Hand-over note: short ball screw with nut

I visited a customer who keeps one family of production machines running. He needs a spare for the short feed axis: a ball screw with its nut. It turns motor rotation into an exact push and pull on a slide. He expects to take about 300 a year.

**What it fits**
- Slide: a 30 H7 bore right through the bracket, with four M5 screws on a 40 mm circle. The slide keeps the nut from turning.
- Drive: a bearing and a hub share a 10 mm seat, 30 mm long. They are clamped against a shoulder by the machine's M6 screw. The hub's 3 x 3 x 14 key starts 1.5 mm from the shoulder.
- Control: right hand, 10 mm of travel a turn.
- Greasing: his guns fit DIN 71412 nipples. He greases every 500 hours.

**What it must do**
- Stroke of at least 35 mm.
- Thrust of 1 kN working and 2 kN at the peak, both ways, at up to 600 rpm.
- No more than 2 N m of drive torque at 1 kN.
- Life of 100 million turns at 1 kN.
- No play to be felt when the feed reverses.
- If the control overshoots, the nut must stay on the screw against a steady 2 kN.

**Room and surroundings**
- Overall length up to 135 mm. Nothing may reach more than 40 mm from the axis.
- Mass up to 0.7 kg.
- Inside a guarded machine, -20 to +80 °C. The machine has its own guides and brake.

**Price and shop**
It is a middle-priced spare: it has to last, but nobody will pay for a showpiece. Our shop does precision machining in small batches. We have no thread grinder, and the volume won't carry dedicated moulds.

The designer's answer:

**What the feed axis asks of the screw**

- Torque at 1 kN, taking 90% efficiency: 1000 x 0.010 / (2π x 0.9) = 1.8 N m. At the 2 kN peak it is 3.5 N m.
- Life: 100 million turns at 1 kN needs a dynamic rating of 1 kN x ∛100 = 4.6 kN.
- Speed: 600 rpm moves the slide at 0.1 m/s.
- Length: every millimetre of nut or stroke adds a millimetre of screw.

**Fitting the screw inside a 30 mm pilot**

1. **The screw is 16 mm over its land.** The balls are 3.5 mm and run on a 16.6 mm circle. The way back over the land puts the slot's floor 4.5 mm above the land.
   - A 20 mm screw would put that floor 14.5 mm from the axis, and the slot's corners would break through the 30 mm boss.
   - A 12 mm screw fits, but the same slot takes a larger share of each turn. It would carry fewer than 24 balls where this one carries about 31.

2. **The nut is a plain cylinder, 50 mm across and 30 long, with a 10 mm pilot boss.** That leaves 2.5 mm of steel outside the M5 threads. A 60 mm body would add π/4 x (60² - 50²) x 30 mm³ of steel, about 0.20 kg, and break the mass limit.

3. **The lengths add up to 121.6 mm.** Journal 30, collar 6, threaded part 80, washer and screw head 5.6. The 80 mm holds the 40 mm nut and its travel.

**Bringing the balls back**

4. **Three single-turn circuits share one return strip.**
   - Outside tubes would fit the room, but they need bending, clamping and angled holes that meet the track exactly.
   - End caps return the balls through a long drilling. They add two precise pieces, and the front one takes the place where the stop washer seats.
   - Three separate inserts need three windows, each placed to the track. One strip in one straight slot lines up all three crossovers with one screw.

5. **Three circuits, not two.** I estimate the rating at 7.6 kN, still to be tested. Two circuits, scaled by ball count, give 5.1 kN. That leaves only about a tenth over the 4.6 kN needed, and all crossovers lie on one side, so the balls share the load unevenly.

6. **Each crossover lifts a ball just clear of the land.** At the crest the ball's centre is 9.8 mm from the axis. Its underside passes 0.05 mm above the land, with 0.25 mm free above it. The strip's hollow face lies at 8.15 mm, below the balls' centres at 8.3, so its walls can guide them outward.

7. **The nut's track opens before the slot.** A ramp begins 56° from the slot's middle. At the slot's wall, about 39° from the middle, the track has opened by 0.21 mm. Its root then matches the crossover's 2 mm radius, so the ball is unloaded and meets no step.

**Tracks that carry both ways without a thread grinder**

8. **Gothic arch, 1.85 mm flanks, contact at 45°.** One row of balls takes thrust in both directions. At the peak each loaded ball carries 2000 / (31 x sin 45° x cos 10.9°) = 93 N, if they share evenly.

9. **Shaft, nut and strip are nitriding steel 31CrMoV9.** Quenched tracks move in hardening and have to be ground afterwards, which we can't do. These tracks are cut to size, nitrided to about 62 HRC, which hardly moves them, and lapped. The strip grows with the nut when warm.

10. **Play is taken out by ball size.** Balls are graded within 0.01 mm and chosen at assembly.

**Keeping the nut on the screw**

11. **A washer at the free end.** It is 18 mm across against a 16.8 mm bore, and seats in the boss's chamfered mouth. At 2 kN it bends over the screw head's edge, 4 mm inside its rim: 6 x 2000 x 4 / (2π x 5 x 1.6²) = 600 MPa. That calls for a hardened washer of 300 HV.

12. **A collar at the drive end.** It is 17.5 mm across, with a 45° cone that matches the rear mouth. Its other face is the shoulder for bearing and hub.

**Getting grease to every circuit**

13. The nipple stands 7.5 mm behind the mounting face, 120° round from the slot. A 3 mm drilling leads to a flute 0.4 mm deep along the whole bore, which opens into all three circuits. Old grease leaves at the nut's ends.

**Making 300 sets a year**

- **Shaft:** turned from bar and stress-relieved; track cut with a ball cutter; nitrided; journal ground to 10 h6. The track is open at the free end, and a relief at the shoulder clears the grinding wheel.
- **Nut:** turned and bored; track cut in fine threading passes, with changing depth and lead for the ramps; nitrided; boss, face and front band ground. Slot and flute run right through. A cove at the boss's root undercuts both ground faces.
- **Strip:** milled from bar, drilled, tumbled and nitrided. The crossovers open toward the shaft, so ball cutters reach them. A mould would not pay at this volume.
- **Bought:** 48 balls; M3 x 8 strip screw; ISO 7093 washer; DIN 7984 M6 x 12 screw; DIN 71412 nipple.

**Assembly, starting at the rear of the nut**

1. Wash and dry all pieces.
2. Slide the strip in until its lug meets the counterbore's floor. This sets the crossovers to the track. Press it to the slot's floor and fit the M3 screw with threadlocker.
3. Grease the track and lay in 16 balls a circuit, held by a loading tube. Each loop keeps a gap of less than one ball.
4. Screw the shaft in from the rear, free end first, pushing the tube out. The collar can't pass the bore, so the free end has to lead.
5. Measure drag and play; change the ball grade if needed.
6. Fit the washer and end screw with threadlocker, then the nipple. Grease and run in.

**Check against the brief**

| Target | Verdict |
|---|---|
| Slide and drive fits, 10 mm right hand | Met as drawn: boss 30 g6, four M5 on 40 mm; journal 10 h6 x 30, M6, keyway 3 x 14 from 1.5 mm; track 10 mm right hand |
| Stroke 35 mm | Met: 40.2 mm between stops, all circuits on full track |
| Length 135 mm | Met: 121.6 mm |
| Reach 40 mm | Met: 36 mm, at the nipple |
| Mass 0.7 kg | Met: 0.575 kg |
| 2 N m at 1 kN | 1.8 N m calculated; efficiency to be tested |
| 2 kN peak, 600 rpm | To be tested; 93 N a ball |
| 100 million turns | 7.6³ = 439 million on the estimated rating; to be tested |
| No play felt | To be tested on each set |
| Holds 2 kN at the ends | To be tested; washer at 600 MPa |
| -20 to +80 °C | Grease for this range to be chosen, then tested |
| Greasing every 500 h | DIN 71412 head fitted; interval to be tested |
| Middle price | Not costed; a set has to be priced at 300 a year before release |

**Weak spots and open points**

- Without ground tracks this is a transport-grade screw, not one of a ground lead class. Whether it is exact enough stays open: we must ask the customer what travel error he allows, and measure the lead against it.
- The stops are retainers. They won't survive a run at the track's rating, so the control must end the stroke first.
- Thrust can turn the screw back, so the machine's brake has to hold the load.
- The key suits the 2 kN peak: 3.5 N m at 5 mm radius on 1.2 x 11 mm of hub is 53 MPa, against about 100 MPa usual for a steel hub; the hub's material is to be confirmed. It does not suit steady reversing duty at the full track rating.
- There are no wipers. Grease in the narrow bore gap is the only seal, so the machine's guard matters.
- Where the boss's cove passes the slot's corners, about 1.1 mm of wall remains. Its stress under the 2 kN stop load, with the cove as a notch, has yet to be worked out.
- A grease coupler more than 15 mm across will touch a bracket that reaches out as far as the nipple. The customer still has to give us his bracket's outline and coupler's size; if they clash, the port must move back.

design.py (build123d, millimetres) builds the pieces and their assembly, and ends with product, the parts list, where each made piece names the folder of its shop programs. Its other words: bodies: what moves as one, the first standing still; joints: a tree, each at 0 in the pose drawn; stops: copies that meet at the end of a range; order: each copy with the way it comes from, and how far; show: about six seconds of the product at work; part_of: the larger machine; yearly: how many are made in a year; spec: the ratings, loads, sizes and flows of such a product; lead: screwed in along its way.

FILE: design.py
import math

from build123d import *


# Ball track, 16 x 10 right hand: square to the helix, a gothic arch
LEAD = 10
BALL_D = 3.5  # graded within 0.01 at assembly, which sets the play to nil
BALL_R = 8.3  # radius of the ball circle
LEAD_ANGLE = math.degrees(math.atan(LEAD / (2 * math.pi * BALL_R)))
ARCH_R, CONTACT = 1.85, 45  # flank radius, and degrees up the flank at which the balls touch
ARCH_OFFSET = (ARCH_R - BALL_D / 2) * math.sin(math.radians(CONTACT))  # of the flank's centre, both ways
ROOT, SHAFT_LIP, NUT_LIP = 5, 72, 80  # the flank's ends; at the static rating a ball bears up to 71 degrees
SHAFT_FLARE, NUT_FLARE = 45, 10  # straight sides above the lips; the shaft's ease the balls over the land
STEEL = "nitriding steel 31CrMoV9"  # with no thread grinder, the tracks are cut to size and nitrided, not quenched and ground

# Ball nut: axis Z, mounting face at z = 0, slot toward +X
NUT_D, NUT_L = 50, 30
BAND_L, REAR_D = 15, 49.6  # ground band, and the relieved body behind it
BOSS_D, BOSS_L = 30, 10  # pilot 30 g6, for an H7 bore
BORE_D, MOUTH_D = 16.8, 18.4  # the mouths' chamfers cut the track's thin ends back, and seat the stops
EDGE = 0.5  # chamfers
RELIEF_R, RELIEF_AT = 1.5, (BOSS_D / 2 + 0.9, 1.3)  # a cove at the boss's root undercuts both ground faces
SLOT_W, SLOT_TOP, SLOT_CORNER = 10.5, 12.5, 1  # takes the return strip
RAMP, RAMP_FROM, RAMP_TO = 0.35, 56, 28  # between these angles from the slot's middle the track opens to the crossovers' size
SEAT_D, SEAT_X, SEAT_Z = 12, 16, -23.5  # counterbore in the rear face; its floor places the strip
KEEP_D, KEEP_CORE, KEEP_THREAD, KEEP_DEEP = 3, 2.5, 6.5, 8  # M3 for the strip's screw
HOLE_CIRCLE, HOLE_D, HOLE_CORE = 40, 5, 4.2  # M5 mounting holes
HOLES, HOLE_THREAD, HOLE_DEEP = 4, 10, 13
PORT_Z, PORT_ANGLE = -7.5, 120
PORT_D, PORT_CORE, PORT_SINK = 6, 5, 7  # M6 x 1 for DIN 71412
PORT_THREAD, PORT_DEEP, GREASE_WAY_D = 7.5, 10, 3
FLUTE_D, FLUTE_DEEP = 4, 0.4  # a flute along the bore leads the grease into each circuit
FLUTE_AT = Vector(BORE_D / 2 + FLUTE_DEEP - FLUTE_D / 2, 0).rotate(Axis.Z, PORT_ANGLE)

# Return strip, in the nut's coordinates: one crossover for each single-turn circuit
CIRCUITS, STRIP_Z, STRIP_L = 3, -11, 34
STRIP_W = SLOT_W - 0.1  # a sliding fit; its back lies on the slot's floor
STRIP_BORE_R, HORN_X = 8.15, 6.6  # the hollow face lies below the balls' centres, and its edges are blunted
LUG_W, LUG_T, LUG_TOP, LUG_HOLE = 8, 3, 19.5, 3.2  # screwed to the nut's seat
CHANNEL_D = 4
CROSS_ANGLE = 45  # a crossover leaves the track this far from the slot's middle
CROSS_POLES = [(9.8, 0, 0), (9.8, 0.7, -2.5), (10.8, 3, -5), (6.1, 4.3, -3.8), (8, 3.7, -4.4)]  # its half from the crest
BALLS, BALL_GAP = 16, 0.06  # in each circuit
CROSS_Z = [STRIP_Z + (i - (CIRCUITS - 1) / 2) * LEAD for i in range(CIRCUITS)]
NUT_TRACK_Z = STRIP_Z + LEAD / 2  # where the track passes +X

# Screw shaft: axis Z, free end at z = 0, keyway toward +X
SHAFT_D, THREAD_L = 16, 80
COLLAR_D, COLLAR_L = 17.5, 6  # drawn wider than the bore, so that its cone is the nut's rear stop
JOURNAL_D, JOURNAL_L = 10, 30  # 10 h6
KEY_W, KEY_DEEP, KEY_L, KEY_FROM = 3, 1.8, 14, 1.5  # DIN 6885 A, for a 3 x 3 x 14 key
NECK_D, NECK_L, NECK_R = 9.6, 2, 0.5  # grinding relief at the shoulder
END_D, END_CORE, END_THREAD, END_DEEP = 6, 5, 13, 17  # M6, depths
TAIL_THREAD, TAIL_DEEP = 12, 14  # M6 too: the machine's 12.9 screw clamps bearing and hub against the collar
CENTRE_D = 7  # 60 degree centres
TRACK_L, RUN_OUT, RUN_OUT_RISE = 76, 2, 1.8  # full depth from the free end, then it rises out
COLLAR_Z = -THREAD_L - COLLAR_L
TAIL_Z = COLLAR_Z - JOURNAL_L
KEY_Z = COLLAR_Z - KEY_FROM - KEY_L / 2
CONE_FOOT, CONE_TOP = ((MOUTH_D - d) / 2 - THREAD_L for d in (SHAFT_D, COLLAR_D))  # the collar's cone matches the nut's mouth

# Bought parts
WASHER_D, WASHER_HOLE, WASHER_T = 18, 6.4, 1.6  # ISO 7093 M6
HEAD_D, HEAD_H, SOCKET_AF, SOCKET_DEEP = 10, 4, 4, 3  # DIN 7984 M6
SCREW_L = 12
KEEP_HEAD_D, KEEP_HEAD_H, KEEP_AF, KEEP_SOCKET, KEEP_L = 5.5, 3, 2.5, 1.6, 8  # ISO 4762 M3x8, fitted with threadlocker
NIPPLE_AF, NIPPLE_HEX, NIPPLE_L, NIPPLE_THREAD = 7, 3, 10.5, 5.5  # DIN 71412 A M6
NIPPLE_HEAD_D, NIPPLE_NECK_D, NIPPLE_TIP_D = 6.5, 4.6, 3.2
NIPPLE_MOUTH_D, NIPPLE_WAY_D = 1.6, 2.5
NIPPLE_SEAT = NUT_D / 2 + 0.5  # its taper thread is tight before the hexagon seats

SHAFT_OUT = 20.5  # thread that stands out of the boss
KEY_ANGLE = 54  # from the slot
SHAFT_Z = BOSS_L + SHAFT_OUT
SHAFT_TRACK_Z = (NUT_TRACK_Z + LEAD * KEY_ANGLE / 360 - SHAFT_Z) % LEAD  # where the track passes +X
TIP = Vector(NIPPLE_SEAT + NIPPLE_L, NIPPLE_TIP_D / 2)
ROLL = 180 + math.degrees(math.asin(NUT_D / 2 / TIP.length) - math.atan2(TIP.Y, TIP.X)) - PORT_ANGLE
NUT_AT = Pos(Z=NUT_D / 2) * Rot(X=ROLL) * Plane.YZ.location
SHAFT_AT = NUT_AT * Pos(Z=SHAFT_Z) * Rot(Z=KEY_ANGLE)
PORT_AT = Rot(Z=PORT_ANGLE) * Pos(NUT_D / 2, 0, PORT_Z) * Rot(Y=90)
SEAT_AT = Pos(SEAT_X, 0, SEAT_Z) * Rot(X=180)
SHAFT, NUT = -1, 1  # the side of the ball circle on which a track lies
ON_BASE = (Align.CENTER, Align.CENTER, Align.MIN)


def flank(angle, side, opened=0):
    """A point on the arch, by its angle from the root: how far from the axis, and from the track's middle."""
    a, offset = math.radians(angle), ARCH_OFFSET - opened
    return BALL_R + side * (ARCH_R * math.cos(a) - offset), ARCH_R * math.sin(a) - offset


def arch(side, opened=0):
    """The track's section, square to the helix where this passes +X."""
    top, flare = (SHAFT_LIP, SHAFT_FLARE) if side == SHAFT else (NUT_LIP, NUT_FLARE)
    root, contact, lip = (flank(angle, side, opened) for angle in (ROOT, CONTACT, top))
    rim = (lip[0] - side, lip[1] + math.tan(math.radians(flare)))
    with BuildSketch(Plane.XZ.rotated((LEAD_ANGLE, 0, 0))) as section:
        with BuildLine():
            Line((root[0], 0), root)
            ThreePointArc(root, contact, lip)
            Polyline(lip, rim, (rim[0], 0))
            mirror(about=Plane.XZ)
        make_face()
    return section.sketch.face()


def screwed(z, track_z):
    """The place on a track at height z."""
    return Pos(Z=z) * Rot(Z=360 * (z - track_z) / LEAD)


def on_track(angle):
    """A ball's centre on the loaded turn of a circuit whose crossover is at z = 0."""
    return Vector(BALL_R, 0, LEAD * (angle / 360 - 0.5)).rotate(Axis.Z, angle)


def crossover():
    """The S-shaped way of the balls' centres: up the shaft's flank, over its land and down one turn back."""
    half = Bezier(*CROSS_POLES, on_track(CROSS_ANGLE)).positions([i / 16 for i in range(17)])
    return Spline([p.rotate(Axis.X, 180) for p in half[:0:-1]] + half)


def ball_centres():
    """One circuit's balls in a close row, listed as they are laid in: those in the crossover first."""
    way = crossover().positions([i / 1000 for i in range(1000)])
    loaded = [on_track(a / 10) for a in range(10 * CROSS_ANGLE, 10 * (360 - CROSS_ANGLE))]
    centres = [way[500]]
    for point in way[500:] + loaded + way[:500]:
        if (point - centres[-1]).length >= BALL_D + BALL_GAP:
            centres.append(point)
    return sorted(centres[:BALLS], key=lambda centre: -centre.X)


def tapped(d, thread, core, deep):
    """A blind tapped hole with the drill's 140 degree point, down from z = 0."""
    with BuildPart() as hole:
        with BuildSketch(Plane.XZ):
            Polygon((0, 0), (0, -deep - core / 2 * math.tan(math.radians(20))), (core / 2, -deep),
                    (core / 2, -thread), (d / 2, -thread), (d / 2, 0), align=None)
        revolve(axis=Axis.Z)
    return hole.part


def make_screw_shaft():
    section = arch(SHAFT)
    turn = sweep(section, Helix(LEAD, LEAD, BALL_R), is_frenet=True)
    run_out = loft([screwed(-RUN_OUT * i / 6, 0) * Pos(X=RUN_OUT_RISE * i / 6) * section for i in range(7)])
    end_hole = tapped(END_D, END_THREAD, END_CORE, END_DEEP)
    tail_hole = tapped(END_D, TAIL_THREAD, END_CORE, TAIL_DEEP)
    journal, collar, land = JOURNAL_D / 2, COLLAR_D / 2, SHAFT_D / 2
    with BuildPart() as shaft:
        with BuildSketch(Plane.XZ):
            Polygon((0, 0), (0, TAIL_Z), (journal - EDGE, TAIL_Z), (journal, TAIL_Z + EDGE), (journal, COLLAR_Z),
                    (collar - EDGE, COLLAR_Z), (collar, COLLAR_Z + EDGE), (collar, CONE_TOP), (land, CONE_FOOT),
                    (land, -EDGE), (land - EDGE, 0), align=None)
            with Locations((NECK_D / 2, COLLAR_Z)):
                RectangleRounded(NECK_L, NECK_L, NECK_R, align=(Align.MIN, Align.MAX), mode=Mode.SUBTRACT)
        revolve(axis=Axis.Z)
        add(screwed(-TRACK_L, SHAFT_TRACK_Z) * run_out, mode=Mode.SUBTRACT)
        for z in range(0, THREAD_L, LEAD):
            add(screwed(z - TRACK_L, SHAFT_TRACK_Z) * turn, mode=Mode.SUBTRACT)
        for end, hole in ((Pos(), end_hole), (Pos(Z=TAIL_Z) * Rot(X=180), tail_hole)):
            with Locations(end):
                add(hole, mode=Mode.SUBTRACT)
                Cone(CENTRE_D / 2, 0, CENTRE_D / 2 / math.tan(math.radians(30)), rotation=(180, 0, 0), align=ON_BASE, mode=Mode.SUBTRACT)
        with BuildSketch(Plane.YZ.offset(journal)):
            with Locations((0, KEY_Z)):
                SlotOverall(KEY_L, KEY_W, rotation=90)
        extrude(amount=-KEY_DEEP, mode=Mode.SUBTRACT)
    return shaft.part


def nut_turn():
    """The nut's track from one wall of the slot round to the other: ramp, loaded part, ramp."""
    start, end = LEAD * RAMP_FROM / 360, LEAD * RAMP_TO / 360
    loaded = screwed(start, 0) * sweep(arch(NUT), Helix(LEAD, LEAD - 2 * start, BALL_R), is_frenet=True)
    ramp = loft([screwed(start + (end - start) * i / 6, 0) * arch(NUT, RAMP * i / 6) for i in range(7)])
    return loaded + ramp + Pos(Z=LEAD) * Rot(X=180) * ramp


def make_ball_nut():
    turn = nut_turn()
    hole = tapped(HOLE_D, HOLE_THREAD, HOLE_CORE, HOLE_DEEP)
    port = tapped(PORT_D, PORT_THREAD, PORT_CORE, PORT_DEEP)
    keep = tapped(KEEP_D, KEEP_THREAD, KEEP_CORE, KEEP_DEEP)
    bore, mouth, boss, band, rear = BORE_D / 2, MOUTH_D / 2, BOSS_D / 2, NUT_D / 2, REAR_D / 2
    with BuildPart() as nut:
        with BuildSketch(Plane.XZ):
            Polygon((mouth, BOSS_L), (bore, BOSS_L - mouth + bore), (bore, mouth - bore - NUT_L), (mouth, -NUT_L),
                    (rear - EDGE, -NUT_L), (rear, EDGE - NUT_L), (rear, -BAND_L), (band, -BAND_L),
                    (band, -EDGE), (band - EDGE, 0), (boss + EDGE, 0), (boss, EDGE), (boss, BOSS_L - EDGE), (boss - EDGE, BOSS_L), align=None)
            with Locations(RELIEF_AT):
                Circle(RELIEF_R, mode=Mode.SUBTRACT)
        revolve(axis=Axis.Z)
        with BuildSketch():
            RectangleRounded(SLOT_TOP, SLOT_W, SLOT_CORNER, align=(Align.MIN, Align.CENTER))
            with Locations(FLUTE_AT):
                Circle(FLUTE_D / 2)
        extrude(amount=NUT_L + BOSS_L, both=True, mode=Mode.SUBTRACT)
        for z in range(-NUT_L, BOSS_L + LEAD, LEAD):
            add(Pos(Z=NUT_TRACK_Z + z) * turn, mode=Mode.SUBTRACT)
        with Locations(SEAT_AT):
            Cylinder(SEAT_D / 2, NUT_L, align=ON_BASE, mode=Mode.SUBTRACT)
            add(keep, mode=Mode.SUBTRACT)
        with PolarLocations(HOLE_CIRCLE / 2, HOLES):
            add(hole, mode=Mode.SUBTRACT)
        with Locations(PORT_AT):
            add(port, mode=Mode.SUBTRACT)
            CounterSinkHole(GREASE_WAY_D / 2, PORT_SINK / 2, NUT_D / 2, 90)
    return nut.part


def channel(stations=40):
    """A crossover's room: round over the balls, with upright walls that open toward the shaft."""
    way, sections = crossover(), []
    for i in range(stations + 1):
        centre, ahead = way @ (i / stations), way % (i / stations)
        side = ahead.cross(Vector(1, 0, 0)).normalized() * CHANNEL_D / 2
        up = side.cross(ahead)
        wall = Vector(-CHANNEL_D, 0, 0) if 2 < i < stations - 2 else -up  # the two ends are flat
        left, right = centre + side, centre - side
        sections.append(Wire(ThreePointArc(left, centre + up, right) + Polyline(right, right + wall, left + wall, left)))
    return Solid.make_loft(sections)


def make_return_strip():
    room = channel()
    with BuildPart() as strip:
        with BuildSketch(Plane.XY.offset(STRIP_Z)) as section:
            with Locations((HORN_X, 0)):
                Rectangle(SLOT_TOP - HORN_X, STRIP_W, align=(Align.MIN, Align.CENTER))
            fillet(section.vertices().group_by(Axis.X)[-1], SLOT_CORNER)
            Circle(STRIP_BORE_R, mode=Mode.SUBTRACT)
        extrude(amount=STRIP_L / 2, both=True)
        with BuildSketch(Plane.XY.offset(SEAT_Z)):
            with Locations((SLOT_TOP, 0)):
                Rectangle(LUG_TOP - SLOT_TOP, LUG_W, align=(Align.MIN, Align.CENTER))
            with Locations((SEAT_X, 0)):
                Circle(LUG_HOLE / 2, mode=Mode.SUBTRACT)
        extrude(amount=-LUG_T)
        with Locations([(0, 0, z) for z in CROSS_Z]):
            add(room, mode=Mode.SUBTRACT)
    return strip.part


def make_ball():
    with BuildPart() as ball:
        Sphere(BALL_D / 2)
    return ball.part


def make_stop_washer():
    with BuildPart() as washer:
        Cylinder(WASHER_D / 2, WASHER_T, align=ON_BASE)
        fillet(washer.edges().sort_by(Axis.Z)[-1], 0.2)
        Hole(WASHER_HOLE / 2)
    return washer.part


def socket_screw(d, length, head_d, head_h, edge, socket_af, socket_deep):
    with BuildPart() as screw:
        Cylinder(head_d / 2, head_h, align=ON_BASE)
        fillet(screw.edges().sort_by(Axis.Z)[-1], edge)
        with Locations((0, 0, -length)):
            Cylinder(d / 2, length, align=ON_BASE)
        chamfer(screw.edges().sort_by(Axis.Z)[0], d / 10)
        with BuildSketch(Plane.XY.offset(head_h)):
            RegularPolygon(socket_af / 2, 6, major_radius=False)
        extrude(amount=-socket_deep, mode=Mode.SUBTRACT)
    return screw.part


def make_end_screw():
    return socket_screw(END_D, SCREW_L, HEAD_D, HEAD_H, 0.8, SOCKET_AF, SOCKET_DEEP)


def make_strip_screw():
    return socket_screw(KEEP_D, KEEP_L, KEEP_HEAD_D, KEEP_HEAD_H, 0.3, KEEP_AF, KEEP_SOCKET)


def make_grease_nipple():
    neck, bead = (NIPPLE_NECK_D / 2, NIPPLE_L - 4.5), (NIPPLE_HEAD_D / 2, NIPPLE_L - 2.6)
    cone, tip = (2.7, NIPPLE_L - 1.2), (NIPPLE_TIP_D / 2, NIPPLE_L)
    mouth, way = NIPPLE_MOUTH_D / 2, NIPPLE_WAY_D / 2
    with BuildPart() as nipple:
        with BuildSketch(Plane.XZ):
            with BuildLine():
                Polyline(cone, tip, (mouth, NIPPLE_L), (mouth, NIPPLE_L - 0.5), (way, NIPPLE_L - 1), (way, -NIPPLE_THREAD),
                         (PORT_D / 2, -NIPPLE_THREAD), (PORT_D / 2, NIPPLE_HEX), neck)
                ThreePointArc(neck, bead, cone)
            make_face()
        revolve(axis=Axis.Z)
        with BuildSketch():
            RegularPolygon(NIPPLE_AF / 2, 6, major_radius=False)
            Circle(PORT_D / 2, mode=Mode.SUBTRACT)
        extrude(amount=NIPPLE_HEX)
        with Locations((0, 0, NIPPLE_L - 1)):
            Sphere(1)  # its check ball on the seat, without the spring
    return nipple.part


if __name__ == "__main__":
    ball = make_ball()
    assembly = Compound(children=[
        NUT_AT * make_ball_nut(),  # Ball nut-1
        NUT_AT * make_return_strip(),  # Return strip-1
        NUT_AT * SEAT_AT * Pos(Z=LUG_T) * make_strip_screw(),  # Strip screw-1
        *[NUT_AT * Pos(centre) * Pos(Z=z) * ball for centre in ball_centres() for z in CROSS_Z],  # Ball
        SHAFT_AT * make_screw_shaft(),  # Screw shaft-1
        SHAFT_AT * make_stop_washer(),  # Stop washer-1
        SHAFT_AT * Pos(Z=WASHER_T) * make_end_screw(),  # End screw-1
        NUT_AT * PORT_AT * Pos(Z=NIPPLE_SEAT - NUT_D / 2) * make_grease_nipple(),  # Grease nipple-1
    ])


def nut_way(vector):
    """A move in the nut's coordinates, in the product's."""
    return list((NUT_AT * Pos(vector)).position - NUT_AT.position)


AXIS_AT = [0, 0, NUT_D / 2]
BACK = -360 * (SHAFT_OUT + (MOUTH_D - WASHER_D) / 2) / LEAD  # the washer seats in the boss's mouth
FORWARD = 360 * (THREAD_L - NUT_L - SHAFT_Z) / LEAD  # the collar seats in the rear mouth
DYNAMIC_RATING, STATIC_RATING, EFFICIENCY = 7600, 10000, 0.9  # newtons through the balls
DRIVE_TORQUE = round(DYNAMIC_RATING * LEAD / (2000 * math.pi * EFFICIENCY), 1)
GREASE_IN, GREASE_OUT, NIPPLE_IN = (list((NUT_AT * PORT_AT * Pos(Z=z)).position) for z in (-PORT_THREAD, (BORE_D - NUT_D) / 2 + 1, NIPPLE_HEX))
FLUTE_GAP = (BORE_D - SHAFT_D) / 2 + FLUTE_DEEP  # over the shaft's land
REAR_CIRCUIT = list((NUT_AT * Rot(Z=PORT_ANGLE) * Pos((SHAFT_D + FLUTE_GAP) / 2, 0, CROSS_Z[0] + BALL_D / 4)).position)  # where the flute meets it

product = {
    "name": "Ball screw 16 x 10 with cylindrical nut",
    "yearly": 300,
    "part_of": "machine's feed axis",
    "pieces": {
        "Ball nut": {"folder": "ball_nut", "material": STEEL, "finish": "steel"},
        "Return strip": {"folder": "return_strip", "material": STEEL, "finish": "steel"},
        "Strip screw": {"bought": f"ISO4762 M{KEEP_D}x{KEEP_L}"},
        "Screw shaft": {"folder": "screw_shaft", "material": STEEL, "finish": "steel"},
        "Ball": {"bought": f"BALL {BALL_D}"},
        "Stop washer": {"bought": "large washer ISO 7093-1 M6, 18 x 1.6, hardened 300 HV, zinc plated", "material": "steel C45",
                        "finish": "zinc steel", "grams": 2.8},
        "End screw": {"bought": "low head socket screw DIN 7984 M6x12, class 8.8, with DIN 267-27 threadlocker",
                      "material": "steel", "finish": "steel", "grams": 4.6,
                      "threads": [{"male": True, "d": END_D, "pitch": 1, "from": [0, 0, 0], "to": [0, 0, -SCREW_L]}]},
        "Grease nipple": {"bought": "straight grease nipple M6x1 taper, rounded head", "material": "zinc steel", "finish": "zinc steel", "grams": 3.1,
                          "threads": [{"male": True, "d": PORT_D, "pitch": 1, "from": [0, 0, -NIPPLE_THREAD], "to": [0, 0, 0]}]},
    },
    "bodies": {"nut": ["Ball nut-1"], "shaft": ["Screw shaft-1", "Stop washer-1", "End screw-1"]},
    # In its machine the shaft turns in place and the nut travels; thrust turns it back unless motor or brake holds it
    "joints": [{"name": "feed", "type": "screw", "on": "nut", "moves": "shaft", "at": AXIS_AT, "axis": [1, 0, 0],
                "pitch": LEAD, "range": [BACK, FORWARD]}],
    "stops": [  # retainers that bear 2 kN, not the load rating: the machine's control ends the stroke first
        {"joint": "feed", "at": BACK, "between": ["Stop washer-1", "Ball nut-1"]},
        {"joint": "feed", "at": FORWARD, "between": ["Screw shaft-1", "Ball nut-1"]}],
    "order": [
        {"put": ["Ball nut-1"]},
        {"put": ["Return strip-1"], "from": [-1, 0, 0], "travel": 45},
        {"put": ["Strip screw-1"], "from": [-1, 0, 0], "travel": 20},
        # Grease and a loading tube hold the balls until the shaft pushes the tube out
        *[{"put": [f"Ball-{CIRCUITS * i + k + 1}" for k in range(CIRCUITS)], "path": [nut_way((-c.X, -c.Y, 0)), [-45, 0, 0]]}
          for i, c in enumerate(ball_centres())],
        {"put": ["Screw shaft-1"], "from": [-1, 0, 0], "travel": 65, "lead": LEAD, "at": AXIS_AT},
        {"put": ["Stop washer-1"], "from": [1, 0, 0], "travel": 15},
        {"put": ["End screw-1"], "from": [1, 0, 0], "travel": 25},
        {"put": ["Grease nipple-1"], "from": nut_way(Vector(1, 0, 0).rotate(Axis.Z, PORT_ANGLE)), "travel": 15},
    ],
    "show": [{"move": {"feed": FORWARD}, "seconds": 1.5}, {"move": {"feed": BACK}, "seconds": 3}, {"move": {"feed": 0}, "seconds": 1.5}],
    "spec": {"size": [-TAIL_Z + WASHER_T + HEAD_H, None, NUT_D], "grams": 575,
             "mates": [["Screw shaft-1", "keyed shaft 10", [SHAFT_Z + COLLAR_Z, 0, NUT_D / 2], [-1, 0, 0]],
                       ["Screw shaft-1", "M6", [SHAFT_Z + TAIL_Z, 0, NUT_D / 2], [-1, 0, 0]], ["Ball nut-1", "PCD 40"]],
             "work": [{"drive": "feed", "by": "motor", "out": "feed", "travel": FORWARD - BACK}],
             "flows": [{"of": "grease", "bar": 20, "in": GREASE_IN, "out": GREASE_OUT, "bore": GREASE_WAY_D},
                       {"of": "grease", "bar": 20, "in": NIPPLE_IN, "out": REAR_CIRCUIT, "bore": round(FLUTE_GAP, 1)}],
             "loads": [{"on": "Screw shaft-1", "newtons": STATIC_RATING, "way": [1, 0, 0]}, {"joint": "feed", "newton_metres": DRIVE_TORQUE}]},
}
